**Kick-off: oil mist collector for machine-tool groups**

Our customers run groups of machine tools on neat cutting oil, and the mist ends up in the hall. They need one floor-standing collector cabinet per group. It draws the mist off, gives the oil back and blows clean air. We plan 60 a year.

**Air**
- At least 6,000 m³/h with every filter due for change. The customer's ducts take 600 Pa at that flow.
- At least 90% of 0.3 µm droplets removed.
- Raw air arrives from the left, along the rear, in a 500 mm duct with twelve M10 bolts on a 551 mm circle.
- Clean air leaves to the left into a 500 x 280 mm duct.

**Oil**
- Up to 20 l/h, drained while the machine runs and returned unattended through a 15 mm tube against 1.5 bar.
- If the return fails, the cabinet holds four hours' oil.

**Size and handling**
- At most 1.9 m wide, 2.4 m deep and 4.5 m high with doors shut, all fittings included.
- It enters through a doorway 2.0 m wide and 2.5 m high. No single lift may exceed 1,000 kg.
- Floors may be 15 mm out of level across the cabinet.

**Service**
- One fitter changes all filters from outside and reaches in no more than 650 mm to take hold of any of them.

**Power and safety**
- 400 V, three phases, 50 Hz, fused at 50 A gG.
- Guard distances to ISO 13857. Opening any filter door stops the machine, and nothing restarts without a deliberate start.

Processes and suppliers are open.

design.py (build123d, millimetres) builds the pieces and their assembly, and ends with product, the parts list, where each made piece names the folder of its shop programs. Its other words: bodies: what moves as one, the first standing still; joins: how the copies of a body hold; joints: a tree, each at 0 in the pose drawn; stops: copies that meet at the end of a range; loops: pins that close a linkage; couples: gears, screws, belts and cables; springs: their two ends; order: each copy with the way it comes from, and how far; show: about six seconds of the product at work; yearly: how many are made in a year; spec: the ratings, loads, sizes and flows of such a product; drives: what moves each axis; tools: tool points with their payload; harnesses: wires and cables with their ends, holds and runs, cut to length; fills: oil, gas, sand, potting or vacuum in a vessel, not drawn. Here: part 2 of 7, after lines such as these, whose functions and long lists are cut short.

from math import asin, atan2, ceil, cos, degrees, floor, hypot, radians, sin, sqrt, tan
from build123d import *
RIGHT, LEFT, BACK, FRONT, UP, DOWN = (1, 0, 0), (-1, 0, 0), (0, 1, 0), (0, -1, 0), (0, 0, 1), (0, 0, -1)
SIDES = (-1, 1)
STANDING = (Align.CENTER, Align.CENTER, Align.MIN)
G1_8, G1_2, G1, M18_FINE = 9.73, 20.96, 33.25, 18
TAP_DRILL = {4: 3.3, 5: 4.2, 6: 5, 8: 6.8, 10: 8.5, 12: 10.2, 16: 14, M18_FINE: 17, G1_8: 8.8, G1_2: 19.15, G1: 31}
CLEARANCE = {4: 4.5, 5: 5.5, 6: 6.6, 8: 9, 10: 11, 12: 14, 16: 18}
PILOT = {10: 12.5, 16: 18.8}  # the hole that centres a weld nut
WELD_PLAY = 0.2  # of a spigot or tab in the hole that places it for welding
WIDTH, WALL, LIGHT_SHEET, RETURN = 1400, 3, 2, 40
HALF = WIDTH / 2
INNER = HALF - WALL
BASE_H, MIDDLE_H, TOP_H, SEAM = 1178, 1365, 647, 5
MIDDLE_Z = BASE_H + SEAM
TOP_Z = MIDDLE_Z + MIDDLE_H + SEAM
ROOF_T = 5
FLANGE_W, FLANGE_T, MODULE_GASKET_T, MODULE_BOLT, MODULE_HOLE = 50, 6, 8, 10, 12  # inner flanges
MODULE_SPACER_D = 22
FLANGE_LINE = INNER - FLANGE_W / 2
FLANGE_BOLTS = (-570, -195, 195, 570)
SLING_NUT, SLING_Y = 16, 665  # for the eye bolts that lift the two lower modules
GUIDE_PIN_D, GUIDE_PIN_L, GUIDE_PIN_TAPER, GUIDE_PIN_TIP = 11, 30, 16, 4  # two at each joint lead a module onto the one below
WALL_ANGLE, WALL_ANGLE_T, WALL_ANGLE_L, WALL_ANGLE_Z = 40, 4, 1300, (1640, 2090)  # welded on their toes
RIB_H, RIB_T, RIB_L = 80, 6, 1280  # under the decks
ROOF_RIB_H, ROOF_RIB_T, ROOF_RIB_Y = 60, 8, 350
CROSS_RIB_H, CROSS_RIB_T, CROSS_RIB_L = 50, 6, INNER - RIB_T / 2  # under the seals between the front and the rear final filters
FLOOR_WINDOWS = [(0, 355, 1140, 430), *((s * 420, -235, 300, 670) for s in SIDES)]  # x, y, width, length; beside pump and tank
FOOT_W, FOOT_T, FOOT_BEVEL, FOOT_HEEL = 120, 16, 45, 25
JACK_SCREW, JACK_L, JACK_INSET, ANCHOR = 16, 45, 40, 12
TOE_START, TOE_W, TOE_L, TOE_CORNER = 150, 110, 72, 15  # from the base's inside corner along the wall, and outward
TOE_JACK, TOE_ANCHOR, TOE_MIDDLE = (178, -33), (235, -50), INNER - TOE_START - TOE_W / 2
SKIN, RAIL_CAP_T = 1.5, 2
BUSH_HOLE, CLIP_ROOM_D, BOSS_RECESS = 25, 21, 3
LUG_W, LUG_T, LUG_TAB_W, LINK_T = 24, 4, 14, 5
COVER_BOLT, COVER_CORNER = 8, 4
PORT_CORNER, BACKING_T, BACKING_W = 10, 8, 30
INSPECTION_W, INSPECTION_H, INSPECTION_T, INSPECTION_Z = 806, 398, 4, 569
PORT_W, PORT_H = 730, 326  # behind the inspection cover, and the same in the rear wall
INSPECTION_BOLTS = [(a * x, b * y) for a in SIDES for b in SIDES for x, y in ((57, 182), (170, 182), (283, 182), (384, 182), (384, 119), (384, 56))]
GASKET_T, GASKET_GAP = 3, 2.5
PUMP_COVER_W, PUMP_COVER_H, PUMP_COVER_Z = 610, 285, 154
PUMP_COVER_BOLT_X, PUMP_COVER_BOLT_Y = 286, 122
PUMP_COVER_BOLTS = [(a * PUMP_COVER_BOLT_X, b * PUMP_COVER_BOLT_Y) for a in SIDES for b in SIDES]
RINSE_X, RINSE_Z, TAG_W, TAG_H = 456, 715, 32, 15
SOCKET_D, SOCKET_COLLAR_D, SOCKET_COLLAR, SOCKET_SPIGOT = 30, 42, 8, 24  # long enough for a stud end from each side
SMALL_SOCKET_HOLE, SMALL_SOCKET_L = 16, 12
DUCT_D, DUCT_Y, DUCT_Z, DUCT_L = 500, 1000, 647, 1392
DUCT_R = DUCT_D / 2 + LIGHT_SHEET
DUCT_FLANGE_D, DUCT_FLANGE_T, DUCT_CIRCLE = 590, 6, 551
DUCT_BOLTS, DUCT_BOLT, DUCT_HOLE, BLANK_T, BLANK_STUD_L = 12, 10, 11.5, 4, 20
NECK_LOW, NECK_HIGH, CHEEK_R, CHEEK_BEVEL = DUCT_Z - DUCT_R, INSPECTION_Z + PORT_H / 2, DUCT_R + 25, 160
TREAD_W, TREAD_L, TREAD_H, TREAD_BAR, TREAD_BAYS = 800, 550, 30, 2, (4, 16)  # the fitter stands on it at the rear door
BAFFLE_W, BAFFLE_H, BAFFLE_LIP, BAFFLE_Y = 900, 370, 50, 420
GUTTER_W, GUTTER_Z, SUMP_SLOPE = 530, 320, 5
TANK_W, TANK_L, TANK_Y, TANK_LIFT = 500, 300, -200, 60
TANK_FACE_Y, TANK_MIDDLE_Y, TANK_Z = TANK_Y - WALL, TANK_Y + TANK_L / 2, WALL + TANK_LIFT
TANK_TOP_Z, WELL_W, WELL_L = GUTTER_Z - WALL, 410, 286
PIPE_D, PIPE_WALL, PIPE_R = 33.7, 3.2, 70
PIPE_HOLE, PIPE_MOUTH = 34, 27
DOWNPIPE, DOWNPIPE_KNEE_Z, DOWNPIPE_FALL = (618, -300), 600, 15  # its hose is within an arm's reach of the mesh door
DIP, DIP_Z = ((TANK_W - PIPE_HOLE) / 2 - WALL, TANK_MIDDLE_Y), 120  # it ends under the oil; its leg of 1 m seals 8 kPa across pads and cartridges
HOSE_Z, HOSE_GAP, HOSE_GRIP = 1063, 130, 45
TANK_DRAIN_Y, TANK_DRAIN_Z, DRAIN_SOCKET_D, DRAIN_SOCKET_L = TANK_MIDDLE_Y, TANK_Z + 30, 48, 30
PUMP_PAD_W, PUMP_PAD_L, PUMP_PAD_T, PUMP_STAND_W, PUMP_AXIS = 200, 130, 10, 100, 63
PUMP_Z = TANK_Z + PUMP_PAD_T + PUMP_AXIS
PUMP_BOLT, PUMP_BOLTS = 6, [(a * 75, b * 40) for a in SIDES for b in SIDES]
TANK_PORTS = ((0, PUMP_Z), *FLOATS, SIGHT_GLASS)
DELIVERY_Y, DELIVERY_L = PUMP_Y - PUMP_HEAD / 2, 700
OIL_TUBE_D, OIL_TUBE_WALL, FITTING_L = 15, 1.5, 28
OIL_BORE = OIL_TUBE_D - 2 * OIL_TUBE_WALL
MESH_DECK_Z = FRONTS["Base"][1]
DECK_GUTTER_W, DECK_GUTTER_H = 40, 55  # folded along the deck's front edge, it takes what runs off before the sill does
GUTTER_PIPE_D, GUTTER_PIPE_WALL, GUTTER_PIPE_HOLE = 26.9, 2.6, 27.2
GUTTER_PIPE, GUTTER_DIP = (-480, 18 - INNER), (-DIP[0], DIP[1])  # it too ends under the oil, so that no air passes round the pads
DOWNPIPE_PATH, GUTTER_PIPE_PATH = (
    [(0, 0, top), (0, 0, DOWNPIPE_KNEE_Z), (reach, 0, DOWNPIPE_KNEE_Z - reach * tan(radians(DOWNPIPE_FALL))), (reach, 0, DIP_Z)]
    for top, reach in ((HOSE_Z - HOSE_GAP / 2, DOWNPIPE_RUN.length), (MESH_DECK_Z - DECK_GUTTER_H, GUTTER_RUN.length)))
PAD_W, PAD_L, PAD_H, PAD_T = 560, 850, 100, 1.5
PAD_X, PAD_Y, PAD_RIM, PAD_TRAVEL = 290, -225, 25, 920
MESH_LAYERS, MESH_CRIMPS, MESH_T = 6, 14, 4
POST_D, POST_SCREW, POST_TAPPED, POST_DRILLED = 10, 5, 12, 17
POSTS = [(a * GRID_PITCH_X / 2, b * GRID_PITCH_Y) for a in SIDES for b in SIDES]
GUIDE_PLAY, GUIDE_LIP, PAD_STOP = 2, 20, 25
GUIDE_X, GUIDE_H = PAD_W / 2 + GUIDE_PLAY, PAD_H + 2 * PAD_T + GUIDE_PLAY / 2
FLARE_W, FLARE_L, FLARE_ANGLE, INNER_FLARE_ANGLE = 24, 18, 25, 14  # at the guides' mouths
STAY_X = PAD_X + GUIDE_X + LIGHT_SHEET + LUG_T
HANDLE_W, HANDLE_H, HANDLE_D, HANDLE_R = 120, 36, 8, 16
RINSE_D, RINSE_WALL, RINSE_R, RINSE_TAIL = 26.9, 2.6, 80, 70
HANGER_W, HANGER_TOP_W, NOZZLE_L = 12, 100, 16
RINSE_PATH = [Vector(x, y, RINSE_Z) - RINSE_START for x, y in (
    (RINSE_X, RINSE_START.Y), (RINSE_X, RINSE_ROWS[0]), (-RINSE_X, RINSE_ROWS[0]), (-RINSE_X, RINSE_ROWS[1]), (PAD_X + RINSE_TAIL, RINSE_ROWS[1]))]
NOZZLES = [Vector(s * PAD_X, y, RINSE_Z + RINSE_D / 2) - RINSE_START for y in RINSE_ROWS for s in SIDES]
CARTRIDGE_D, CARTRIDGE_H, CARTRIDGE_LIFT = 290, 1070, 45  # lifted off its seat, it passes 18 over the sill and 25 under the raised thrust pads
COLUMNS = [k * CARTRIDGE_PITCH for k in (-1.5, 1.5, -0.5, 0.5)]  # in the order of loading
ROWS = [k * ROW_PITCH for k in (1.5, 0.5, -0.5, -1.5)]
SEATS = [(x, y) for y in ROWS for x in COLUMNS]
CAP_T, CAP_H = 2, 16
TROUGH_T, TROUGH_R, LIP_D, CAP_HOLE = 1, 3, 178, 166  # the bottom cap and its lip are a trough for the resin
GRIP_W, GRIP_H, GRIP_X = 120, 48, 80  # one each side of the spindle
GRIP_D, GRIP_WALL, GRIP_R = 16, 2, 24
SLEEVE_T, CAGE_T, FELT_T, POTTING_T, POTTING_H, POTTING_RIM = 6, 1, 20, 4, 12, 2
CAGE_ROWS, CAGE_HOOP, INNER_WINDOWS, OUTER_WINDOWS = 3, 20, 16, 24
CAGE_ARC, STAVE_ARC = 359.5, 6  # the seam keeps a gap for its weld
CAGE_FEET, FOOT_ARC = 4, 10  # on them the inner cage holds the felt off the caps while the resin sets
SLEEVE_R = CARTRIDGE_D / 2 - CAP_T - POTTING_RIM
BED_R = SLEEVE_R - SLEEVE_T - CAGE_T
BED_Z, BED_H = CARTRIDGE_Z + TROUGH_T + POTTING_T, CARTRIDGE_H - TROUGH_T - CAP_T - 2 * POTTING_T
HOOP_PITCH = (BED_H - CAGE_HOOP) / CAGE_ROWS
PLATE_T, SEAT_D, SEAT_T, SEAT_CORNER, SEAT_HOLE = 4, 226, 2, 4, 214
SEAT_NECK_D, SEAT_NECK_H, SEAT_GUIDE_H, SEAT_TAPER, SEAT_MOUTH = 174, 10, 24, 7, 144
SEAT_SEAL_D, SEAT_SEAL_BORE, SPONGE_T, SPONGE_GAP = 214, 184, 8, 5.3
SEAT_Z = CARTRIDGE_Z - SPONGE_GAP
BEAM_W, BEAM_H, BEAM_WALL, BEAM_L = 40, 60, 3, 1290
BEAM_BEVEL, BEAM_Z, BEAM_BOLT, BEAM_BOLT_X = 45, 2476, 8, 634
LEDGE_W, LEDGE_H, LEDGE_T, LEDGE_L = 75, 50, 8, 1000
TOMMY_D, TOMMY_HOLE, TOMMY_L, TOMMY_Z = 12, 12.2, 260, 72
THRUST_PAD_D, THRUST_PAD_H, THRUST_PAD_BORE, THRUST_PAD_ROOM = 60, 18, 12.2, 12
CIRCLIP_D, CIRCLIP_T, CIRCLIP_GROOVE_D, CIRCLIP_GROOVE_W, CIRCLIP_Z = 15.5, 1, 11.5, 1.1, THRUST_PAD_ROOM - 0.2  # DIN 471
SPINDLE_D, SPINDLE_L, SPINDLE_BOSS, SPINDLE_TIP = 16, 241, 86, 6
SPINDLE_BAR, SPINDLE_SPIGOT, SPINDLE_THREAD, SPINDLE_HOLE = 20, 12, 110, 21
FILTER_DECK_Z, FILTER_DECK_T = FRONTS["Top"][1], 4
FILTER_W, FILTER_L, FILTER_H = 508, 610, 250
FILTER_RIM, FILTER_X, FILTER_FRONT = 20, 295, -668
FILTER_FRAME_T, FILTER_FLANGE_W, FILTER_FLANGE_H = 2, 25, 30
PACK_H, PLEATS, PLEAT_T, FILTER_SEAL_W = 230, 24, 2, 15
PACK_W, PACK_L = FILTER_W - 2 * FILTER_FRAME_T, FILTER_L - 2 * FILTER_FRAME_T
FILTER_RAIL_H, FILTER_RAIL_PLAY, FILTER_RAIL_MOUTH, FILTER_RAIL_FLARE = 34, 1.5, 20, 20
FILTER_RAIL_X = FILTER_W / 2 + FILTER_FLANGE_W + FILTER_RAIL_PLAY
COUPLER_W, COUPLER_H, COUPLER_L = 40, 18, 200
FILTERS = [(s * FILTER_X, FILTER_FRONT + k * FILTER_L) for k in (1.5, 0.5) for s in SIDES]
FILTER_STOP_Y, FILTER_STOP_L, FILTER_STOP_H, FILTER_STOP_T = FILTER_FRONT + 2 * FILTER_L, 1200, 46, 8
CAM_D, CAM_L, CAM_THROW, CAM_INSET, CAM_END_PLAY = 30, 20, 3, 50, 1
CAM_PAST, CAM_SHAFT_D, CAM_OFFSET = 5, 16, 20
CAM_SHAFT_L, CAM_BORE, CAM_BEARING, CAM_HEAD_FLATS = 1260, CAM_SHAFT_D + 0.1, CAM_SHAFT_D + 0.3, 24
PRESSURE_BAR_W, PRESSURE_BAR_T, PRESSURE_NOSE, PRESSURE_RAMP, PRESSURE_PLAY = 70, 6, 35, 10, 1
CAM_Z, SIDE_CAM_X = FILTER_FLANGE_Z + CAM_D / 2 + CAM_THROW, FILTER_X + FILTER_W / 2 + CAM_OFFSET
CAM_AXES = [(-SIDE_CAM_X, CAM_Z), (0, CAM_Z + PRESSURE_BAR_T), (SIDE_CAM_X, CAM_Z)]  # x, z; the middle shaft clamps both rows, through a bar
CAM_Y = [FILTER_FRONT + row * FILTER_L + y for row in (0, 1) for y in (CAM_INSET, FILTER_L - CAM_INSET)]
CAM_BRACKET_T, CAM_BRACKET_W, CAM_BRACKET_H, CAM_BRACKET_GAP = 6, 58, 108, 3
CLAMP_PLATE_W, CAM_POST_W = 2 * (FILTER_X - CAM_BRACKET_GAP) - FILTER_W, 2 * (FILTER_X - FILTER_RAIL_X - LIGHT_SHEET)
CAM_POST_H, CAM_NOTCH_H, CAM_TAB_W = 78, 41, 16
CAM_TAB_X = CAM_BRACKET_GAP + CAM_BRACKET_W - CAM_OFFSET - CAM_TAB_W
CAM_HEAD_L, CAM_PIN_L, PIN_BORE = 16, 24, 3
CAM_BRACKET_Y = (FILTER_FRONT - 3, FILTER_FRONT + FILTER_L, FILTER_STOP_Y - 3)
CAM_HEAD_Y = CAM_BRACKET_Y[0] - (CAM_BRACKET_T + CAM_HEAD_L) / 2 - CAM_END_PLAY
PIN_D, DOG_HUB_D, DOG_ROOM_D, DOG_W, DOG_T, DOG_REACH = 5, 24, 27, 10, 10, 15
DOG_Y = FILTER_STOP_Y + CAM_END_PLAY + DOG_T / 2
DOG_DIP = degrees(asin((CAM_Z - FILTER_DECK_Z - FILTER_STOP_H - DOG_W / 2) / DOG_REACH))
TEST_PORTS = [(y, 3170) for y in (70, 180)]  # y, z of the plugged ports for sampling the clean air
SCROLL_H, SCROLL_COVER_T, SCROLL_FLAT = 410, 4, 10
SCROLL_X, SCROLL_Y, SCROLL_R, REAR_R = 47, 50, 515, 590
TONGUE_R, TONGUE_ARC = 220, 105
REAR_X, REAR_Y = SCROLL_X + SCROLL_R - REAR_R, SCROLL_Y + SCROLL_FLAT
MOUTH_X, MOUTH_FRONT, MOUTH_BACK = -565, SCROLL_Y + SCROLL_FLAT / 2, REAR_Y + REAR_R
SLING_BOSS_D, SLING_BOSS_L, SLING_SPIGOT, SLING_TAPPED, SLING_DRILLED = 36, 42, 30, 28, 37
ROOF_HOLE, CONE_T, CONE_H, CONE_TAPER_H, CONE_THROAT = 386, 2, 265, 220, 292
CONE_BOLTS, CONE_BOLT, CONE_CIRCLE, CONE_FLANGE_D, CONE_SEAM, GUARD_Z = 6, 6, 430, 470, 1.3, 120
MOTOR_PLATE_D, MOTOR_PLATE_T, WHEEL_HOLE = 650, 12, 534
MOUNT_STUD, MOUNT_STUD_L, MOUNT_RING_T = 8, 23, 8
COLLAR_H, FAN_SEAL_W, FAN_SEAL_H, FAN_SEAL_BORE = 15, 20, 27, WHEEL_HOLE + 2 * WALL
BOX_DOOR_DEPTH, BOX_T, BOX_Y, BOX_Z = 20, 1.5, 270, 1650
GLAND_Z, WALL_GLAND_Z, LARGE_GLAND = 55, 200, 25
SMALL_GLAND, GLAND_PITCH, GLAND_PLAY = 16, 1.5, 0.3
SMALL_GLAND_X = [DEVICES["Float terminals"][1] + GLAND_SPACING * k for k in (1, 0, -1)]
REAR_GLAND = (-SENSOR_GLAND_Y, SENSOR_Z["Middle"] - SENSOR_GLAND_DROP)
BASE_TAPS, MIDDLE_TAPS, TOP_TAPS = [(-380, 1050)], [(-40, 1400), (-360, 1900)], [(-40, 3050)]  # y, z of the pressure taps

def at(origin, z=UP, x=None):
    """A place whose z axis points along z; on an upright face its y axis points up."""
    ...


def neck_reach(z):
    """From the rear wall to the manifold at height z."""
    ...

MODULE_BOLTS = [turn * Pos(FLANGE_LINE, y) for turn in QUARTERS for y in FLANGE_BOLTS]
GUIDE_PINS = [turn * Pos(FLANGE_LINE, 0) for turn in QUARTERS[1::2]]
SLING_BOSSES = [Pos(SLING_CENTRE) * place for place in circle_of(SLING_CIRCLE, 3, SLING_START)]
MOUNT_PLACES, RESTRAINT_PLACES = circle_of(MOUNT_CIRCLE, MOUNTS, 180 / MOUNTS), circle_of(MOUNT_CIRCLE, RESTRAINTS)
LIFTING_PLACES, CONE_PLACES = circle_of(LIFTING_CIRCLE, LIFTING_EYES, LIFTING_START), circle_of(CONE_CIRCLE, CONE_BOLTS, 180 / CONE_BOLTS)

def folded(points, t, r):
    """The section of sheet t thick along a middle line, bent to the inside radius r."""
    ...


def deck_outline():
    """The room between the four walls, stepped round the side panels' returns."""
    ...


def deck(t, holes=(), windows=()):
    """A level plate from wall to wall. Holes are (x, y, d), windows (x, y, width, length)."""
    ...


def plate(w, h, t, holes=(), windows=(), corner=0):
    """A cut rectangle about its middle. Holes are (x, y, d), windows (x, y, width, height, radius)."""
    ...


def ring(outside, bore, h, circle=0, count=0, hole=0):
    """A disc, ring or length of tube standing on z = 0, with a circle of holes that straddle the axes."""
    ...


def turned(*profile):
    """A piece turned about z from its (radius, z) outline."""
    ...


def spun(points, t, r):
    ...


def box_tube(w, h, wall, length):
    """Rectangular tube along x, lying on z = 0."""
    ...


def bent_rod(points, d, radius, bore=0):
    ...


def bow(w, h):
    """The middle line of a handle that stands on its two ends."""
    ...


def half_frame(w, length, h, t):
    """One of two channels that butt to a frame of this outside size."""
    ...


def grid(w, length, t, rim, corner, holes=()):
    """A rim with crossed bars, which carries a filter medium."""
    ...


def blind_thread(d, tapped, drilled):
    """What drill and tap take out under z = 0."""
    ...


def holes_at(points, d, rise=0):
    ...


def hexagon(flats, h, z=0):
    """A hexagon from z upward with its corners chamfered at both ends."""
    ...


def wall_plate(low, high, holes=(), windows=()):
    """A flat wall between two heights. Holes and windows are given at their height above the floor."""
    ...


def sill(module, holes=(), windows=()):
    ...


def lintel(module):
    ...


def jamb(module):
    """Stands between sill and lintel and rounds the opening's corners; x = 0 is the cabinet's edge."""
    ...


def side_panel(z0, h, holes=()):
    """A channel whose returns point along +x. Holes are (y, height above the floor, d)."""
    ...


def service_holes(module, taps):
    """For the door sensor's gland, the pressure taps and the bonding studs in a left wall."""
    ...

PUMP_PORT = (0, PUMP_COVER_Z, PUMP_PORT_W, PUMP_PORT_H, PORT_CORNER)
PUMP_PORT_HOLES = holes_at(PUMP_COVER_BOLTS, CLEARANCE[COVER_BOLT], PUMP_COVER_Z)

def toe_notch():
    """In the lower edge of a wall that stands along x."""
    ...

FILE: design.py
def make_base_rear():
    with BuildPart() as part:
        add(wall_plate(0, BASE_H, PUMP_PORT_HOLES, [(0, (NECK_LOW + NECK_HIGH) / 2, PORT_W, NECK_HIGH - NECK_LOW, WALL), PUMP_PORT]))
        with Locations(at((-TOE_MIDDLE, -BASE_H / 2, 0), BACK)):
            add(toe_notch(), mode=Mode.SUBTRACT)
    return part.part


def make_base_left():
    glands = [(BOX_Y - x, WALL_GLAND_Z, SMALL_GLAND + GLAND_PLAY) for x in SMALL_GLAND_X]
    sockets = [(DELIVERY_Y, PUMP_Z, SOCKET_D + WELD_PLAY), (TANK_DRAIN_Y, TANK_DRAIN_Z, DRAIN_SOCKET_D + WELD_PLAY)]
    with BuildPart() as part:
        add(side_panel(0, BASE_H, [*sockets, *glands, *service_holes("Base", BASE_TAPS)]))
        with Locations(*(at((0, s * TOE_MIDDLE, 0), UP, BACK) for s in SIDES)):
            add(toe_notch(), mode=Mode.SUBTRACT)
    return part.part


def make_base_right():
    return side_panel(0, BASE_H)


def make_middle_sill():
    return sill("Middle")


def make_middle_jamb():
    return jamb("Middle")


def make_middle_lintel():
    return lintel("Middle")


def make_middle_left():
    return side_panel(MIDDLE_Z, MIDDLE_H, [*service_holes("Middle", MIDDLE_TAPS), (*REAR_GLAND, SMALL_GLAND + GLAND_PLAY)])


def make_middle_right():
    return side_panel(MIDDLE_Z, MIDDLE_H)


def make_top_sill():
    return sill("Top")


def make_top_jamb():
    return jamb("Top")


def make_top_lintel():
    return lintel("Top")


def make_top_rear():
    return plate(WIDTH, TOP_H, WALL)


def make_top_left():
    return side_panel(TOP_Z, TOP_H, [*service_holes("Top", TOP_TAPS), *holes_at(TEST_PORTS, SOCKET_D + WELD_PLAY)])


def make_top_right():
    return side_panel(TOP_Z, TOP_H)


def make_side_flange():
    with BuildPart() as part:
        with BuildSketch():
            with Locations((-FLANGE_LINE, 0)):
                add(deck_outline())
            Rectangle(FLANGE_W, WIDTH, mode=Mode.INTERSECT)
            with Locations(*((0, y) for y in FLANGE_BOLTS)):
                Circle(PILOT[MODULE_BOLT] / 2, mode=Mode.SUBTRACT)
            with GridLocations(0, 2 * SLING_Y, 1, 2):
                Circle(PILOT[SLING_NUT] / 2, mode=Mode.SUBTRACT)
        extrude(amount=FLANGE_T)
    return part.part


def make_end_flange():
    return plate(FLANGE_W, 2 * (INNER - FLANGE_W), FLANGE_T, [(0, y, PILOT[MODULE_BOLT]) for y in (0, *FLANGE_BOLTS)])


def make_guide_pin():
    """Seal welded in the middle of an end flange, whose top is z = 0"""
    foot, r = (PILOT[MODULE_BOLT] - WELD_PLAY) / 2, GUIDE_PIN_D / 2
    return turned((0, -FLANGE_T), (foot, -FLANGE_T), (foot, 0), (r, 0), (r, GUIDE_PIN_L - GUIDE_PIN_TAPER), (GUIDE_PIN_TIP / 2, GUIDE_PIN_L), (0, GUIDE_PIN_L))


def make_module_gasket():
    """One of four strips that chase each other round a module's rim."""
    w = FLANGE_W + WALL
    return plate(w, WIDTH - w, MODULE_GASKET_T, [(-WALL / 2, -w / 2, MODULE_HOLE), *((-WALL / 2, y - w / 2, MODULE_SPACER_D) for y in FLANGE_BOLTS)])


def make_module_spacer():
    """Lies in the gasket round a bolt, and sets the squeeze"""
    return ring(MODULE_SPACER_D, MODULE_HOLE, SEAM)


def angle_bar(w, h, t, length):
    with BuildPart() as part:
        with BuildSketch(Plane.XZ):
            Rectangle(w, t, align=Align.MIN)
            Rectangle(t, h, align=Align.MIN)
        extrude(amount=length / 2, both=True)
    return part.part


def make_wall_angle():
    return angle_bar(WALL_ANGLE, WALL_ANGLE, WALL_ANGLE_T, WALL_ANGLE_L)


def make_deck_rib():
    return plate(RIB_T, RIB_L, RIB_H)


def make_cross_rib():
    return plate(CROSS_RIB_L, CROSS_RIB_T, CROSS_RIB_H)


def make_roof_rib():
    return plate(2 * INNER, ROOF_RIB_T, ROOF_RIB_H)


# Base: sump, tank and pipes

def make_floor_plate():
    return deck(WALL, [(INNER - JACK_INSET, JACK_INSET - INNER, CLEARANCE[JACK_SCREW])], FLOOR_WINDOWS)


def make_foot_plate():
    """Fills a corner of the base, which is its origin, and takes a jack bolt."""
    with BuildPart() as part:
        with BuildSketch() as outline:
            Rectangle(FOOT_W, FOOT_W, align=Align.MIN)
            chamfer(outline.vertices().sort_by_distance((FOOT_W, FOOT_W))[0], FOOT_BEVEL)
            with Locations((INNER, INNER)):
                add(deck_outline(), mode=Mode.INTERSECT)
        extrude(amount=FOOT_T / 2, both=True)
        with Locations((JACK_INSET, JACK_INSET)):
            Hole(JACK_SCREW / 2)
    return part.part


def make_anchor_foot():
    """Welded to both walls of a corner, which is its origin; its toe passes through the wall along x."""
    end = TOE_START + TOE_W
    with BuildPart() as part:
        with BuildSketch() as outline:
            Polygon((FOOT_BEVEL, 0), (end, 0), (end, FOOT_HEEL), (FOOT_HEEL, FOOT_W), (0, FOOT_W), (0, FOOT_BEVEL), align=None)
            with Locations((TOE_START, 0)):
                Rectangle(TOE_W, TOE_L, align=(Align.MIN, Align.MAX))
            fillet(outline.vertices().group_by(Axis.Y)[0], TOE_CORNER)
        extrude(amount=FOOT_T / 2, both=True)
        with Locations(TOE_JACK):
            Hole(JACK_SCREW / 2)
        with Locations(TOE_ANCHOR):
            Hole(CLEARANCE[ANCHOR] / 2)
    return part.part


def make_sump_floor():
    """Falls from both side walls to a gutter at z = 0, in which the tank opens; a dip pipe passes on each side of the mouth."""
    rise = (WIDTH - GUTTER_W) / 2 * tan(radians(SUMP_SLOPE))
    low = -WALL / 2
    section = folded([(-HALF, low + rise), (-GUTTER_W / 2, low), (GUTTER_W / 2, low), (HALF, low + rise)], WALL, WALL)
    with BuildPart() as part:
        extrude(Plane.XZ * section, HALF, both=True)
        extrude(deck_outline(), 2 * rise, both=True, mode=Mode.INTERSECT)
        with BuildSketch():
            with Locations((0, TANK_MIDDLE_Y)):
                RectangleRounded(WELL_W, WELL_L, PORT_CORNER)
            with Locations(DIP):
                Circle(PIPE_HOLE / 2)
            with Locations(GUTTER_DIP):
                Circle(GUTTER_PIPE_HOLE / 2)
        extrude(amount=-WALL, mode=Mode.SUBTRACT)
    return part.part


def pipe(length):
    return ring(PIPE_D, PIPE_D - 2 * PIPE_WALL, length)


def make_downpipe():
    return bent_rod(DOWNPIPE_PATH, PIPE_D, PIPE_R, bore=PIPE_D - 2 * PIPE_WALL)


def make_gutter_pipe():
    return bent_rod(GUTTER_PIPE_PATH, GUTTER_PIPE_D, PIPE_R, bore=GUTTER_PIPE_D - 2 * GUTTER_PIPE_WALL)


def make_drain_stub():
    return pipe(MIDDLE_Z - HOSE_Z - HOSE_GAP / 2)


def make_tank_drain_pipe():
    return pipe(HALF + SOCKET_COLLAR - DRAIN_SOCKET_L - TANK_W / 2)


def make_tank_trough():
    x, h = (TANK_W - WALL) / 2, TANK_TOP_Z - TANK_Z
    with BuildPart() as part:
        extrude(Plane.XZ * folded([(-x, h), (-x, WALL / 2), (x, WALL / 2), (x, h)], WALL, WALL), TANK_L, dir=BACK)
        with Locations(at((-TANK_W / 2, TANK_DRAIN_Y - TANK_Y, TANK_DRAIN_Z - TANK_Z), LEFT)):
            Hole(PIPE_MOUTH / 2, WALL)
    return part.part


def tank_end(ports=()):
    """Stands on the floor plate, carries the trough, and is seal welded under the gutter."""
    return plate(TANK_W, TANK_TOP_Z - WALL, WALL, holes_at(ports, SOCKET_D + WELD_PLAY, -GUTTER_Z / 2))


def make_tank_front():
    return tank_end(TANK_PORTS)


def make_tank_rear():
    return tank_end()


def make_weld_socket():
    """G1/2 port."""
    bore, spigot, collar = G1_2 / 2, SOCKET_D / 2, SOCKET_COLLAR_D / 2
    return turned((bore, -SOCKET_SPIGOT), (spigot - 1, -SOCKET_SPIGOT), (spigot, 1 - SOCKET_SPIGOT), (spigot, 0), (collar, 0),
                  (collar, SOCKET_COLLAR - 1), (collar - 1, SOCKET_COLLAR), (bore, SOCKET_COLLAR))


def make_small_socket():
    """G1/8 port for a pressure tap or a nozzle."""
    return ring(SMALL_SOCKET_HOLE - WELD_PLAY, G1_8, SMALL_SOCKET_L)


def make_drain_socket():
    """G1 port."""
    return ring(DRAIN_SOCKET_D, G1, DRAIN_SOCKET_L)


def make_pump_stand():
    return box_tube(PUMP_STAND_W, TANK_LIFT, WALL, PUMP_PAD_W)


def make_pump_pad():
    return plate(PUMP_PAD_W, PUMP_PAD_L, PUMP_PAD_T, holes_at(PUMP_BOLTS, PUMP_BOLT), corner=5)


def make_delivery_tube():
    return ring(OIL_TUBE_D, OIL_BORE, DELIVERY_L)


def make_rinse_pipe():
    """Runs in from the front socket, across under the rear of the pads, and back under their front."""
    with BuildPart() as part:
        add(bent_rod(RINSE_PATH, RINSE_D, RINSE_R, bore=RINSE_D - 2 * RINSE_WALL))
        with Locations(*NOZZLES):
            Hole(SMALL_SOCKET_HOLE / 2, RINSE_D / 2)
    return part.part


def make_rinse_pipe_cap():
    return ring(RINSE_D - RINSE_WALL, 0, WALL)


def make_pipe_hanger():
    """Hangs from the mesh deck; its saddle lies about the origin."""
    with BuildPart() as part:
        with BuildSketch():
            top = MESH_DECK_Z - LIGHT_SHEET - RINSE_Z
            Polygon((-HANGER_W / 2, 0), (HANGER_W / 2, 0), (HANGER_TOP_W / 2, top), (-HANGER_TOP_W / 2, top), align=None)
            Circle(RINSE_D / 2, mode=Mode.SUBTRACT)
        extrude(amount=LUG_T / 2, both=True)
    return part.part


def make_inlet_baffle():
    x = BAFFLE_W / 2
    with BuildPart() as part:
        extrude(folded([(-x, BAFFLE_LIP), (-x, 0), (x, 0), (x, BAFFLE_LIP)], LIGHT_SHEET, LIGHT_SHEET), BAFFLE_H, dir=DOWN)
    return part.part


# Base: mesh stage

def make_mesh_deck():
    """z = 0 is its top; the front wall closes its gutter."""
    level, step = -LIGHT_SHEET / 2, DECK_GUTTER_W + LIGHT_SHEET / 2 - INNER
    section = folded([(-HALF, level - DECK_GUTTER_H), (step, level - DECK_GUTTER_H), (step, level), (HALF, level)], LIGHT_SHEET, LIGHT_SHEET)
    with BuildPart() as part:
        extrude(Plane.YZ * section, HALF, both=True)
        extrude(deck_outline(), 2 * DECK_GUTTER_H, both=True, mode=Mode.INTERSECT)
        with BuildSketch():
            with Locations(*((s * PAD_X, PAD_Y) for s in SIDES)):
                RectangleRounded(PAD_W - 2 * PAD_RIM, PAD_L - 2 * PAD_RIM, PORT_CORNER)
            with Locations(DOWNPIPE):
                Circle(PIPE_HOLE / 2)
            with Locations(GUTTER_PIPE):
                Circle(GUTTER_PIPE_HOLE / 2)
        extrude(amount=-DECK_GUTTER_H - LIGHT_SHEET, mode=Mode.SUBTRACT)
    return part.part


def make_pad_guide():
    """Its lip reaches over the pad, toward -x, and holds it down against the rising air."""
    x, z = LIGHT_SHEET / 2, GUIDE_H + LIGHT_SHEET / 2
    with BuildPart() as part:
        extrude(Plane.XZ * folded([(x, 0), (x, z), (-GUIDE_LIP, z)], LIGHT_SHEET, LIGHT_SHEET), PAD_L / 2, both=True)
    return part.part


def make_guide_flare():
    """Butt welded askew to a guide's wall or lip, along its own x axis, and ground flush."""
    with BuildPart() as part:
        Box(FLARE_W, FLARE_L, LIGHT_SHEET, align=(Align.CENTER, Align.MAX, Align.MAX))
    return part.part


def make_pad_stop():
    return angle_bar(PAD_STOP, PAD_STOP, WALL, 2 * STAY_X)


def make_pad_frame():
    return half_frame(PAD_W, PAD_L, PAD_H, PAD_T)


def make_pad_grid():
    return grid(PAD_W, PAD_L, PAD_T, PAD_RIM, 2 * PAD_T)


def make_pad_top_grid():
    """Comes off for changing the mesh."""
    return grid(PAD_W, PAD_L, PAD_T, PAD_RIM, 2 * PAD_T, holes_at(POSTS, CLEARANCE[POST_SCREW]))


def make_pad_post():
    """Stands on the lower grid and pins the layers of mesh; z = 0 is its tapped top."""
    r, tap, core = POST_D / 2, POST_SCREW / 2, TAP_DRILL[POST_SCREW] / 2
    return turned((tap + 0.5, 0), (r - 0.5, 0), (r, -0.5), (r, -PAD_H), (0, -PAD_H), (0, -POST_DRILLED), (core, 0.6 * core - POST_DRILLED),
                  (core, -POST_TAPPED), (tap, -POST_TAPPED), (tap, -0.5))


def make_mesh_filter():
    w, rise = PAD_W - 2 * PAD_T, PAD_H / MESH_LAYERS
    pitch = w / MESH_CRIMPS
    x, z = pitch / 2 - MESH_T, rise - MESH_T
    with BuildPart() as part:
        add(plate(w, PAD_L - 2 * PAD_T, PAD_H, holes_at(POSTS, POST_D + 1), corner=PAD_T))
        with BuildSketch(Plane.XZ):
            for k in range(MESH_LAYERS + 1):
                with Locations((0, k * rise)), GridLocations(pitch, 0, MESH_CRIMPS - k % 2, 1):
                    Polygon((x, 0), (0, z), (-x, 0), (0, -z))
        extrude(amount=PAD_L / 2, both=True, mode=Mode.SUBTRACT)
    return part.part


def make_pad_handle():
    return bent_rod(bow(HANDLE_W, HANDLE_H), HANDLE_D, HANDLE_R)


# Base: covers and inlet manifold

def make_inspection_cover():
    return plate(INSPECTION_W, INSPECTION_H, INSPECTION_T, holes_at(INSPECTION_BOLTS, CLEARANCE[COVER_BOLT]), corner=COVER_CORNER)


def make_inspection_gasket():
    return plate(INSPECTION_W - 2, INSPECTION_H - 2, GASKET_T, holes_at(INSPECTION_BOLTS, CLEARANCE[COVER_BOLT]), [(0, 0, PORT_W, PORT_H, PORT_CORNER)], COVER_CORNER)


def make_inspection_frame():
    """Stiffens the opening from inside and takes the cover's bolts"""
    return plate(INSPECTION_W, INSPECTION_H, BACKING_T, holes_at(INSPECTION_BOLTS, COVER_BOLT), [(0, 0, PORT_W, PORT_H, PORT_CORNER)], COVER_CORNER)


def make_pump_cover_bar():
    """Takes the pump cover's bolts"""
    return plate(BACKING_W, PUMP_COVER_H, BACKING_T, [(0, s * PUMP_COVER_BOLT_Y, COVER_BOLT) for s in SIDES])


def make_pump_cover():
    return plate(PUMP_COVER_W, PUMP_COVER_H, WALL, holes_at(PUMP_COVER_BOLTS, CLEARANCE[COVER_BOLT]), corner=COVER_CORNER)


def make_tag_plate():
    return plate(TAG_W, TAG_H, 1, corner=3)


def make_manifold():
    """Rolled, with its seam at the rear; the window toward the neck reaches its lowest line, so that no oil stays in it."""
    low, high = (round(degrees(asin((z - DUCT_Z) / DUCT_R))) for z in (NECK_LOW, NECK_HIGH))
    with BuildPart() as part:
        with BuildSketch():
            Circle(DUCT_R)
            Circle(DUCT_D / 2, mode=Mode.SUBTRACT)
        extrude(amount=DUCT_L / 2, both=True)
        with BuildSketch(Plane.XZ.rotated((0, 0, 181 - high))):
            with Locations((DUCT_R, 0)):
                Rectangle(4 * WALL, PORT_W - 10)
        revolve(axis=Axis.Z, revolution_arc=high - low - 2, mode=Mode.SUBTRACT)
    return part.part


def make_duct_flange():
    """Flat flange for a 500 duct."""
    return ring(DUCT_FLANGE_D, 2 * DUCT_R + WELD_PLAY, DUCT_FLANGE_T, DUCT_CIRCLE, DUCT_BOLTS, DUCT_HOLE)


def make_duct_gasket():
    return ring(DUCT_FLANGE_D - 2, DUCT_D, GASKET_T, DUCT_CIRCLE, DUCT_BOLTS, DUCT_HOLE)


def make_blanking_plate():
    return ring(DUCT_FLANGE_D, 0, BLANK_T)


def make_neck_floor():
    return plate(PORT_W, neck_reach(NECK_LOW), WALL)


def make_neck_roof():
    return plate(PORT_W, neck_reach(NECK_HIGH), WALL)


def make_neck_cheek():
    """A collar about the manifold's axis; it carries manifold and tread."""
    with BuildPart() as part:
        with BuildSketch() as outline:
            with Locations((CHEEK_R, 0)):
                Rectangle(DUCT_Y - HALF + CHEEK_R, 2 * CHEEK_R, align=(Align.MAX, Align.CENTER))
            chamfer(outline.vertices().sort_by_distance((CHEEK_R, -CHEEK_R))[0], CHEEK_BEVEL)
            Circle(DUCT_R + WELD_PLAY / 2, mode=Mode.SUBTRACT)
        extrude(amount=WALL)
    return part.part


def make_tread():
    pitch_x, pitch_y = ((size - TREAD_BAR) / bays for size, bays in zip((TREAD_W, TREAD_L), TREAD_BAYS))
    with BuildPart() as part:
        with BuildSketch():
            Rectangle(TREAD_W, TREAD_L)
            with GridLocations(pitch_x, pitch_y, *TREAD_BAYS):
                Rectangle(pitch_x - TREAD_BAR, pitch_y - TREAD_BAR, mode=Mode.SUBTRACT)
        extrude(amount=TREAD_H)
    return part.part


# Cartridge stage

def make_cartridge_plate():
    bolts = [(place.position.X, place.position.Y, MODULE_HOLE) for place in MODULE_BOLTS + GUIDE_PINS]
    return deck(PLATE_T, [*holes_at(SEATS, SEAT_HOLE), *bolts, (*DOWNPIPE, PIPE_MOUTH)])


def make_cartridge_seat():
    """A skirt that stands above the oil on the plate, a shoulder at z = 0 for the seal, and a tapered neck that centres the cartridge"""
    skirt, neck, shoulder, top = (SEAT_D - SEAT_T) / 2, (SEAT_NECK_D - SEAT_T) / 2, -SEAT_T / 2, SEAT_GUIDE_H - SEAT_T / 2
    return spun([(skirt, MIDDLE_Z + PLATE_T - SEAT_Z), (skirt, shoulder), (neck, shoulder), (neck, SEAT_NECK_H), (neck - SEAT_TAPER, top), (SEAT_MOUTH / 2, top)],
                SEAT_T, SEAT_CORNER)


def make_cartridge_seal():
    return ring(SEAT_SEAL_D, SEAT_SEAL_BORE, SPONGE_T)


def make_bottom_cap():
    r = (CARTRIDGE_D - TROUGH_T) / 2
    return spun([(LIP_D / 2, TROUGH_T / 2), (r, TROUGH_T / 2), (r, CAP_H)], TROUGH_T, TROUGH_R)


def make_cap_lip():
    """Seam welded into the bottom cap's hole, it is the inner wall of the trough"""
    r, top = (LIP_D - TROUGH_T) / 2, CAP_H - TROUGH_T / 2
    return spun([(CAP_HOLE / 2, top), (r, top), (r, 0)], TROUGH_T, TROUGH_R)


def make_top_cap():
    r = (CARTRIDGE_D - CAP_T) / 2
    return spun([(0, CAP_T / 2), (r, CAP_T / 2), (r, CAP_H)], CAP_T, POTTING_T)


def make_cartridge_grip():
    return bent_rod(bow(GRIP_W, GRIP_H), GRIP_D, GRIP_R, bore=GRIP_D - 2 * GRIP_WALL)


def cage_feet():
    """At one end of the inner cage, from z = 0 upward."""
    with BuildPart() as part:
        with BuildSketch(*(Plane.XZ.rotated((0, 0, 360 * k / CAGE_FEET)) for k in range(CAGE_FEET))):
            with Locations((BED_R - 2 * FELT_T, 0)):
                Rectangle(CAGE_T, POTTING_T, align=(Align.MAX, Align.MIN))
        revolve(axis=Axis.Z, revolution_arc=FOOT_ARC)
    return part.part


def potting(outside, bore, corner):
    """The resin in a cap; the ends of cages and felt are sunk into it before it sets."""
    with BuildPart() as part:
        add(ring(outside, bore, POTTING_H))
        fillet(part.faces().sort_by(Axis.Z)[0].outer_wire().edges(), corner)
        add(cage_feet(), mode=Mode.SUBTRACT)
        with Locations((0, 0, POTTING_T)):
            add(ring(2 * SLEEVE_R, 2 * (BED_R - 2 * FELT_T - CAGE_T), POTTING_H), mode=Mode.SUBTRACT)
    return part.part


def make_bottom_potting():
    return potting(CARTRIDGE_D - 2 * TROUGH_T, LIP_D, TROUGH_R)


def make_top_potting():
    return potting(CARTRIDGE_D - 2 * CAP_T, 0, POTTING_T)


def cage(radius, around):
    step = (CAGE_ARC - STAVE_ARC) / around
    with BuildPart() as part:
        with BuildSketch(Plane.XZ):
            with Locations((radius - CAGE_T / 2, BED_H / 2)):
                Rectangle(CAGE_T, BED_H)
        revolve(axis=Axis.Z, revolution_arc=CAGE_ARC)
        with BuildSketch(*(Plane.XZ.rotated((0, 0, STAVE_ARC + k * step)) for k in range(around))):
            with Locations((radius, BED_H / 2)), GridLocations(0, HOOP_PITCH, 1, CAGE_ROWS):
                Rectangle(6 * CAGE_T, HOOP_PITCH - CAGE_HOOP)
        revolve(axis=Axis.Z, revolution_arc=step - STAVE_ARC, mode=Mode.SUBTRACT)
    return part.part


def make_inner_cage():
    with BuildPart() as part:
        add(cage(BED_R - 2 * FELT_T, INNER_WINDOWS))
        with Locations((0, 0, -POTTING_T), (0, 0, BED_H)):
            add(cage_feet())
    return part.part


def make_outer_cage():
    return cage(BED_R + CAGE_T, OUTER_WINDOWS)


def make_fine_filter_felt():
    return ring(2 * (BED_R - FELT_T), 2 * (BED_R - 2 * FELT_T), BED_H)


def make_coarse_filter_felt():
    return ring(2 * BED_R, 2 * (BED_R - FELT_T), BED_H)


def make_filter_sleeve():
    return ring(2 * SLEEVE_R, 2 * (SLEEVE_R - SLEEVE_T), BED_H)


def make_beam_ledge():
    """Carries the clamp beams"""
    with BuildPart() as part:
        add(angle_bar(LEDGE_W, LEDGE_H, LEDGE_T, LEDGE_L))
        with Locations(*((INNER - BEAM_BOLT_X, y) for y in ROWS)):
            Hole(BEAM_BOLT / 2)
    return part.part


def make_clamp_beam():
    """Its ends are bevelled, so that the bolts bear on the lower wall."""
    with BuildPart() as part:
        add(box_tube(BEAM_W, BEAM_H, BEAM_WALL, BEAM_L))
        with BuildSketch(Plane.XZ):
            Trapezoid(BEAM_L, BEAM_H, 90 - BEAM_BEVEL, align=(Align.CENTER, Align.MIN))
        extrude(amount=BEAM_W, both=True, mode=Mode.INTERSECT)
        with GridLocations(2 * BEAM_BOLT_X, 0, 2, 1):
            Hole(CLEARANCE[BEAM_BOLT] / 2)
        with Locations(*((x, 0, BEAM_H) for x in COLUMNS)):
            Hole(PILOT[SPINDLE_D] / 2)
        with Locations(*(at((x, 0, 0), DOWN) for x in COLUMNS)):
            Hole(SPINDLE_HOLE / 2, 10)
    return part.part

def make_clamp_spindle():
    """M16, with a spigot for pad and circlip; z = 0 is the cartridge's top."""
    spigot, boss, r, root, groove = SPINDLE_SPIGOT / 2, SPINDLE_BAR / 2, SPINDLE_D / 2, CIRCLIP_GROOVE_D / 2, CIRCLIP_Z - CIRCLIP_T
    with BuildPart() as part:
        add(turned((0, SPINDLE_TIP), (spigot - 0.3, SPINDLE_TIP), (spigot, SPINDLE_TIP + 0.3), (spigot, groove), (root, groove),
                   (root, groove + CIRCLIP_GROOVE_W), (spigot, groove + CIRCLIP_GROOVE_W), (spigot, THRUST_PAD_H), (boss, THRUST_PAD_H),
                   (boss, SPINDLE_BOSS - 2), (r, SPINDLE_BOSS), (r, SPINDLE_L - 1.5), (r - 1.5, SPINDLE_L), (0, SPINDLE_L)))
        with Locations(at((0, 0, TOMMY_Z), RIGHT)):
            Hole(TOMMY_HOLE / 2)
    return part.part


def make_thrust_pad():
    """Swivels on the spindle's spigot; the circlip lies in the recess under it."""
    bore, room, r = THRUST_PAD_BORE / 2, CLIP_ROOM_D / 2, THRUST_PAD_D / 2
    return turned((room, 0), (r - 1, 0), (r, 1), (r, 5), (14, THRUST_PAD_H), (bore, THRUST_PAD_H), (bore, THRUST_PAD_ROOM), (room, THRUST_PAD_ROOM))


def make_circlip():
    with BuildPart() as part:
        add(ring(CIRCLIP_D, CIRCLIP_GROOVE_D, CIRCLIP_T))
        Box(CIRCLIP_D, 2 * CIRCLIP_T, CIRCLIP_T, align=(Align.MIN, Align.CENTER, Align.MIN), mode=Mode.SUBTRACT)
    return part.part


def make_tommy_bar():
    with BuildPart() as part:
        Cylinder(TOMMY_D / 2, TOMMY_L)
        chamfer(part.edges().filter_by(GeomType.CIRCLE), 1)
    return part.part


# Final filter stage

def make_filter_deck():
    with BuildPart() as part:
        add(deck(FILTER_DECK_T, windows=[(x, y, FILTER_W - 2 * FILTER_RIM, FILTER_L - 2 * FILTER_RIM) for x, y in FILTERS]))
        with Locations(*((k * (SIDE_CAM_X + CAM_TAB_X), y) for k in (-1, 0, 1) for y in CAM_BRACKET_Y)):  # slots for the cam shafts' bearings
            Box(CAM_TAB_W + WELD_PLAY, CAM_BRACKET_T + WELD_PLAY, FILTER_DECK_T, align=STANDING, mode=Mode.SUBTRACT)
    return part.part


def make_filter_stop():
    """Raised under the middle shaft, and relieved under the hubs of the stop dogs."""
    with BuildPart() as part:
        with BuildSketch():
            Rectangle(FILTER_STOP_L, FILTER_STOP_H, align=(Align.CENTER, Align.MIN))
            Rectangle(CLAMP_PLATE_W, FILTER_STOP_H + PRESSURE_BAR_T, align=(Align.CENTER, Align.MIN))
            with Locations(*((x, z - FILTER_DECK_Z) for x, z in CAM_AXES)):
                Circle(DOG_ROOM_D / 2, mode=Mode.SUBTRACT)
        extrude(amount=FILTER_STOP_T)
    return part.part


def make_filter_rail():
    """Guides the filters' flanges from the door to the stop; its mouth flares toward +x"""
    x, knee = LIGHT_SHEET / 2, CAM_BRACKET_Y[0] - CAM_BRACKET_T / 2 - 1
    tip = Vector(x, knee) + Vector(0, -FILTER_RAIL_MOUTH).rotate(Axis.Z, FILTER_RAIL_FLARE)
    with BuildPart() as part:
        extrude(folded([tip, (x, knee), (x, FILTER_STOP_Y)], LIGHT_SHEET, LIGHT_SHEET), FILTER_RAIL_H / 2, both=True)
    return part.part


def make_filter_coupler():
    """Dropped over the rims of two filters at the door, so that the front one draws the rear one out"""
    y, top = (COUPLER_W - SKIN) / 2, COUPLER_H - SKIN / 2
    with BuildPart() as part:
        extrude(Plane.YZ * folded([(-y, 0), (-y, top), (y, top), (y, 0)], SKIN, SKIN), COUPLER_L / 2, both=True)
    return part.part


def make_final_filter_frame():
    with BuildPart() as part:
        Box(FILTER_W, FILTER_L, FILTER_H, align=STANDING)
        Box(FILTER_W + 2 * FILTER_FLANGE_W, FILTER_L, FILTER_FLANGE_H, align=STANDING)
        with Locations((0, 0, FILTER_FRAME_T)):
            Box(PACK_W, PACK_L, FILTER_H, align=STANDING, mode=Mode.SUBTRACT)
        Box(FILTER_W - 2 * FILTER_RIM, FILTER_L - 2 * FILTER_RIM, FILTER_FRAME_T, align=STANDING, mode=Mode.SUBTRACT)
    return part.part


def pleats():
    step = (PACK_L - PLEAT_T) / (2 * PLEATS)
    folds = [((k - PLEATS) * step, PACK_H * (k % 2)) for k in range(2 * PLEATS + 1)]
    with BuildSketch() as section:
        for low, high in (sorted(pair, key=lambda fold: fold[1]) for pair in zip(folds, folds[1:])):
            Polygon((low[0] - PLEAT_T / 2, 0), (low[0] + PLEAT_T / 2, 0), (high[0] + PLEAT_T / 2, PACK_H), (high[0] - PLEAT_T / 2, PACK_H), align=None)
    return section.sketch


def make_final_filter():
    """The pack of pleated glass fleece."""
    with BuildPart() as part:
        extrude(Plane.YZ * pleats(), PACK_W / 2, both=True)
    return part.part


def make_final_filter_seal():
    w, length = FILTER_W - FILTER_RIM, FILTER_L - FILTER_RIM
    return plate(w + FILTER_SEAL_W, length + FILTER_SEAL_W, SPONGE_T, windows=[(0, 0, w - FILTER_SEAL_W, length - FILTER_SEAL_W, 3)], corner=3)


def cam_bearing(outline, shaft_z, tab_x=0):
    """A plate that stands on the deck at y = 0, with a tab through it; x = 0 is the cam shaft's axis."""
    with BuildPart() as part:
        with BuildSketch() as blank:
            Polygon(*outline, align=None)
            fillet(blank.vertices().group_by(Axis.Y)[-1], 3)
            with Locations((tab_x, -FILTER_DECK_T / 2)):
                Rectangle(CAM_TAB_W, FILTER_DECK_T)
            with Locations((0, shaft_z - FILTER_DECK_Z)):
                Circle(CAM_BEARING / 2, mode=Mode.SUBTRACT)
        extrude(amount=CAM_BRACKET_T / 2, both=True)
    return part.part


def make_clamp_plate():
    """Closes the gap between the two front cassettes; their flanges and rails pass under its shoulders."""
    half = [(CAM_POST_W / 2, 0), (CAM_POST_W / 2, CAM_NOTCH_H), (CLAMP_PLATE_W / 2, CAM_NOTCH_H), (CLAMP_PLATE_W / 2, CAM_BRACKET_H)]
    return cam_bearing([*half, *((-x, y) for x, y in half[::-1])], CAM_AXES[1][1])


def make_cam_post():
    """Carries the middle shaft behind the clamp plate, and guides the pressure bar"""
    x = CAM_POST_W / 2
    return cam_bearing([(x, 0), (x, CAM_POST_H), (-x, CAM_POST_H), (-x, 0)], CAM_AXES[1][1])


def make_cam_bracket():
    """Beside a cassette, whose flange and rail pass under its -x side."""
    inner, rail = CAM_BRACKET_GAP - CAM_OFFSET, FILTER_X + FILTER_RAIL_X + LIGHT_SHEET - SIDE_CAM_X
    outer = inner + CAM_BRACKET_W
    return cam_bearing([(rail, 0), (outer, 0), (outer, CAM_BRACKET_H), (inner, CAM_BRACKET_H), (inner, CAM_NOTCH_H), (rail, CAM_NOTCH_H)], CAM_Z, CAM_TAB_X)


def make_pressure_bar():
    """Lies on the inner flanges of all four cassettes, or on the rails when they are out; they slide in under its nose"""
    z, knee = PRESSURE_BAR_T / 2, FILTER_FRONT + 2 * PRESSURE_PLAY + PRESSURE_NOSE
    tip = Vector(knee, z) + Vector(-PRESSURE_NOSE, 0).rotate(Axis.Z, -PRESSURE_RAMP)
    with BuildPart() as part:
        extrude(Plane.YZ * folded([tip, (knee, z), (FILTER_STOP_Y - 2 * PRESSURE_PLAY, z)], PRESSURE_BAR_T, PRESSURE_BAR_T), PRESSURE_BAR_W / 2, both=True)
        with Locations(*((0, y) for y in CAM_BRACKET_Y[1:])):
            Box(CAM_POST_W + PRESSURE_PLAY, CAM_BRACKET_T + PRESSURE_PLAY, PRESSURE_BAR_T, align=STANDING, mode=Mode.SUBTRACT)
    return part.part


DOG = Pos(0, 0, DOG_Y - CAM_HEAD_Y) * Rot(0, 0, 90 + CAM_PAST - DOG_DIP)
CAM_PINS = [*(Pos(0, 0, y - CAM_HEAD_Y) for y in (CAM_HEAD_Y, *CAM_Y)), DOG]


def make_cam_shaft():
    """z = 0 at the pin of its head."""
    with BuildPart() as part:
        with Locations((0, 0, -CAM_HEAD_L / 2)):
            Cylinder(CAM_SHAFT_D / 2, CAM_SHAFT_L, align=STANDING)
        with Locations(*CAM_PINS), Locations(at((0, 0, 0), RIGHT)):
            Hole(PIN_D / 2)
    return part.part


def make_cam():
    with BuildPart() as part:
        with Locations((0, -CAM_THROW)):
            Cylinder(CAM_D / 2, CAM_L)
        Hole(CAM_BORE / 2)
        with Locations(at((0, 0, 0), RIGHT)):
            Hole(PIN_D / 2)
    return part.part


def make_cam_head():
    with BuildPart() as part:
        add(hexagon(CAM_HEAD_FLATS, CAM_HEAD_L, -CAM_HEAD_L / 2), rotation=(0, 0, 30))
        Hole(CAM_BORE / 2)
        with Locations(at((0, 0, 0), RIGHT)):
            Hole(PIN_D / 2)
    return part.part


def make_stop_dog():
    """Its finger meets the filter stop at both ends of the cams' swing, and takes the spanner's force"""
    with BuildPart() as part:
        with BuildSketch():
            Circle(DOG_HUB_D / 2)
            SlotCenterPoint((0, -DOG_REACH / 2), (0, -DOG_REACH), DOG_W)
        extrude(amount=DOG_T / 2, both=True)
        Hole(CAM_BORE / 2)
        with Locations(at((0, 0, 0), RIGHT)):
            Hole(PIN_D / 2)
    return part.part


# Roof and fan casing

def make_roof():
    """Tapped for the inlet cone's bolts, which end flush with its underside."""
    return deck(ROOF_T, [(0, 0, ROOF_HOLE), *((place.position.X, place.position.Y, CONE_BOLT) for place in CONE_PLACES)])


def make_scroll():
    with BuildPart() as part:
        with BuildSketch():
            with BuildLine():
                ends = []
                for inset in (0, WALL):
                    tongue = CenterArc((SCROLL_X - SCROLL_R + TONGUE_R, REAR_Y), TONGUE_R - inset, 180 - TONGUE_ARC, TONGUE_ARC)
                    front = CenterArc((SCROLL_X, SCROLL_Y), SCROLL_R - inset, 180, 180)
                    rear = CenterArc((REAR_X, REAR_Y), REAR_R - inset, 0, 90)
                    Line(tongue @ 1, front @ 0)
                    Line(front @ 1, rear @ 0)
                    ends.append((tongue @ 0, Line(rear @ 1, (MOUTH_X, MOUTH_BACK - inset)) @ 1))
                for outside, inside in zip(*ends):
                    Line(outside, inside)
            make_face()
        extrude(amount=SCROLL_H)
    return part.part


def make_scroll_cover():
    with BuildPart() as part:
        with BuildSketch():
            with BuildLine():
                front = CenterArc((SCROLL_X, SCROLL_Y), SCROLL_R, 180, 180)
                rear = CenterArc((REAR_X, REAR_Y), REAR_R, 0, 90)
                Line(front @ 1, rear @ 0)
                Polyline(rear @ 1, (MOUTH_X - WALL, MOUTH_BACK), (MOUTH_X - WALL, MOUTH_FRONT), (SCROLL_X - SCROLL_R, MOUTH_FRONT), front @ 0)
            make_face()
            Circle(WHEEL_HOLE / 2, mode=Mode.SUBTRACT)
            with Locations(*MOUNT_PLACES, *RESTRAINT_PLACES):
                Circle(CLEARANCE[MOUNT_STUD] / 2, mode=Mode.SUBTRACT)
            with Locations(*SLING_BOSSES):
                Circle((SLING_SPIGOT + WELD_PLAY) / 2, mode=Mode.SUBTRACT)
        extrude(amount=SCROLL_COVER_T)
    return part.part


def make_sling_boss():
    """A blind nut for an eye bolt DIN 580 M16, flush with the scroll's cover; its shoulder bears under the cover, close to a wall"""
    spigot, r = SLING_SPIGOT / 2, SLING_BOSS_D / 2
    with BuildPart() as part:
        add(turned((0, 0), (spigot, 0), (spigot, -SCROLL_COVER_T), (r, -SCROLL_COVER_T), (r, -SLING_BOSS_L), (0, -SLING_BOSS_L)))
        add(blind_thread(SLING_NUT, SLING_TAPPED, SLING_DRILLED), mode=Mode.SUBTRACT)
        CounterSinkHole(SLING_NUT / 2, SLING_NUT / 2 + 0.5, SLING_TAPPED, 90)
    return part.part


def make_mount_ring():
    """Stiffens the cover's opening from below and takes the rubber mounts and the restraint posts"""
    with BuildPart() as part:
        add(ring(MOTOR_PLATE_D, WHEEL_HOLE, MOUNT_RING_T))
        with Locations(*MOUNT_PLACES, *RESTRAINT_PLACES):
            Hole(MOUNT_STUD / 2)
    return part.part


def make_guard_collar():
    """Stands round the cover's opening behind the seal; it keeps fingers from the wheel"""
    return ring(FAN_SEAL_BORE, WHEEL_HOLE, COLLAR_H)


def make_mouth_cheek():
    return plate(SCROLL_X - SCROLL_R - MOUTH_X, SCROLL_H, WALL)
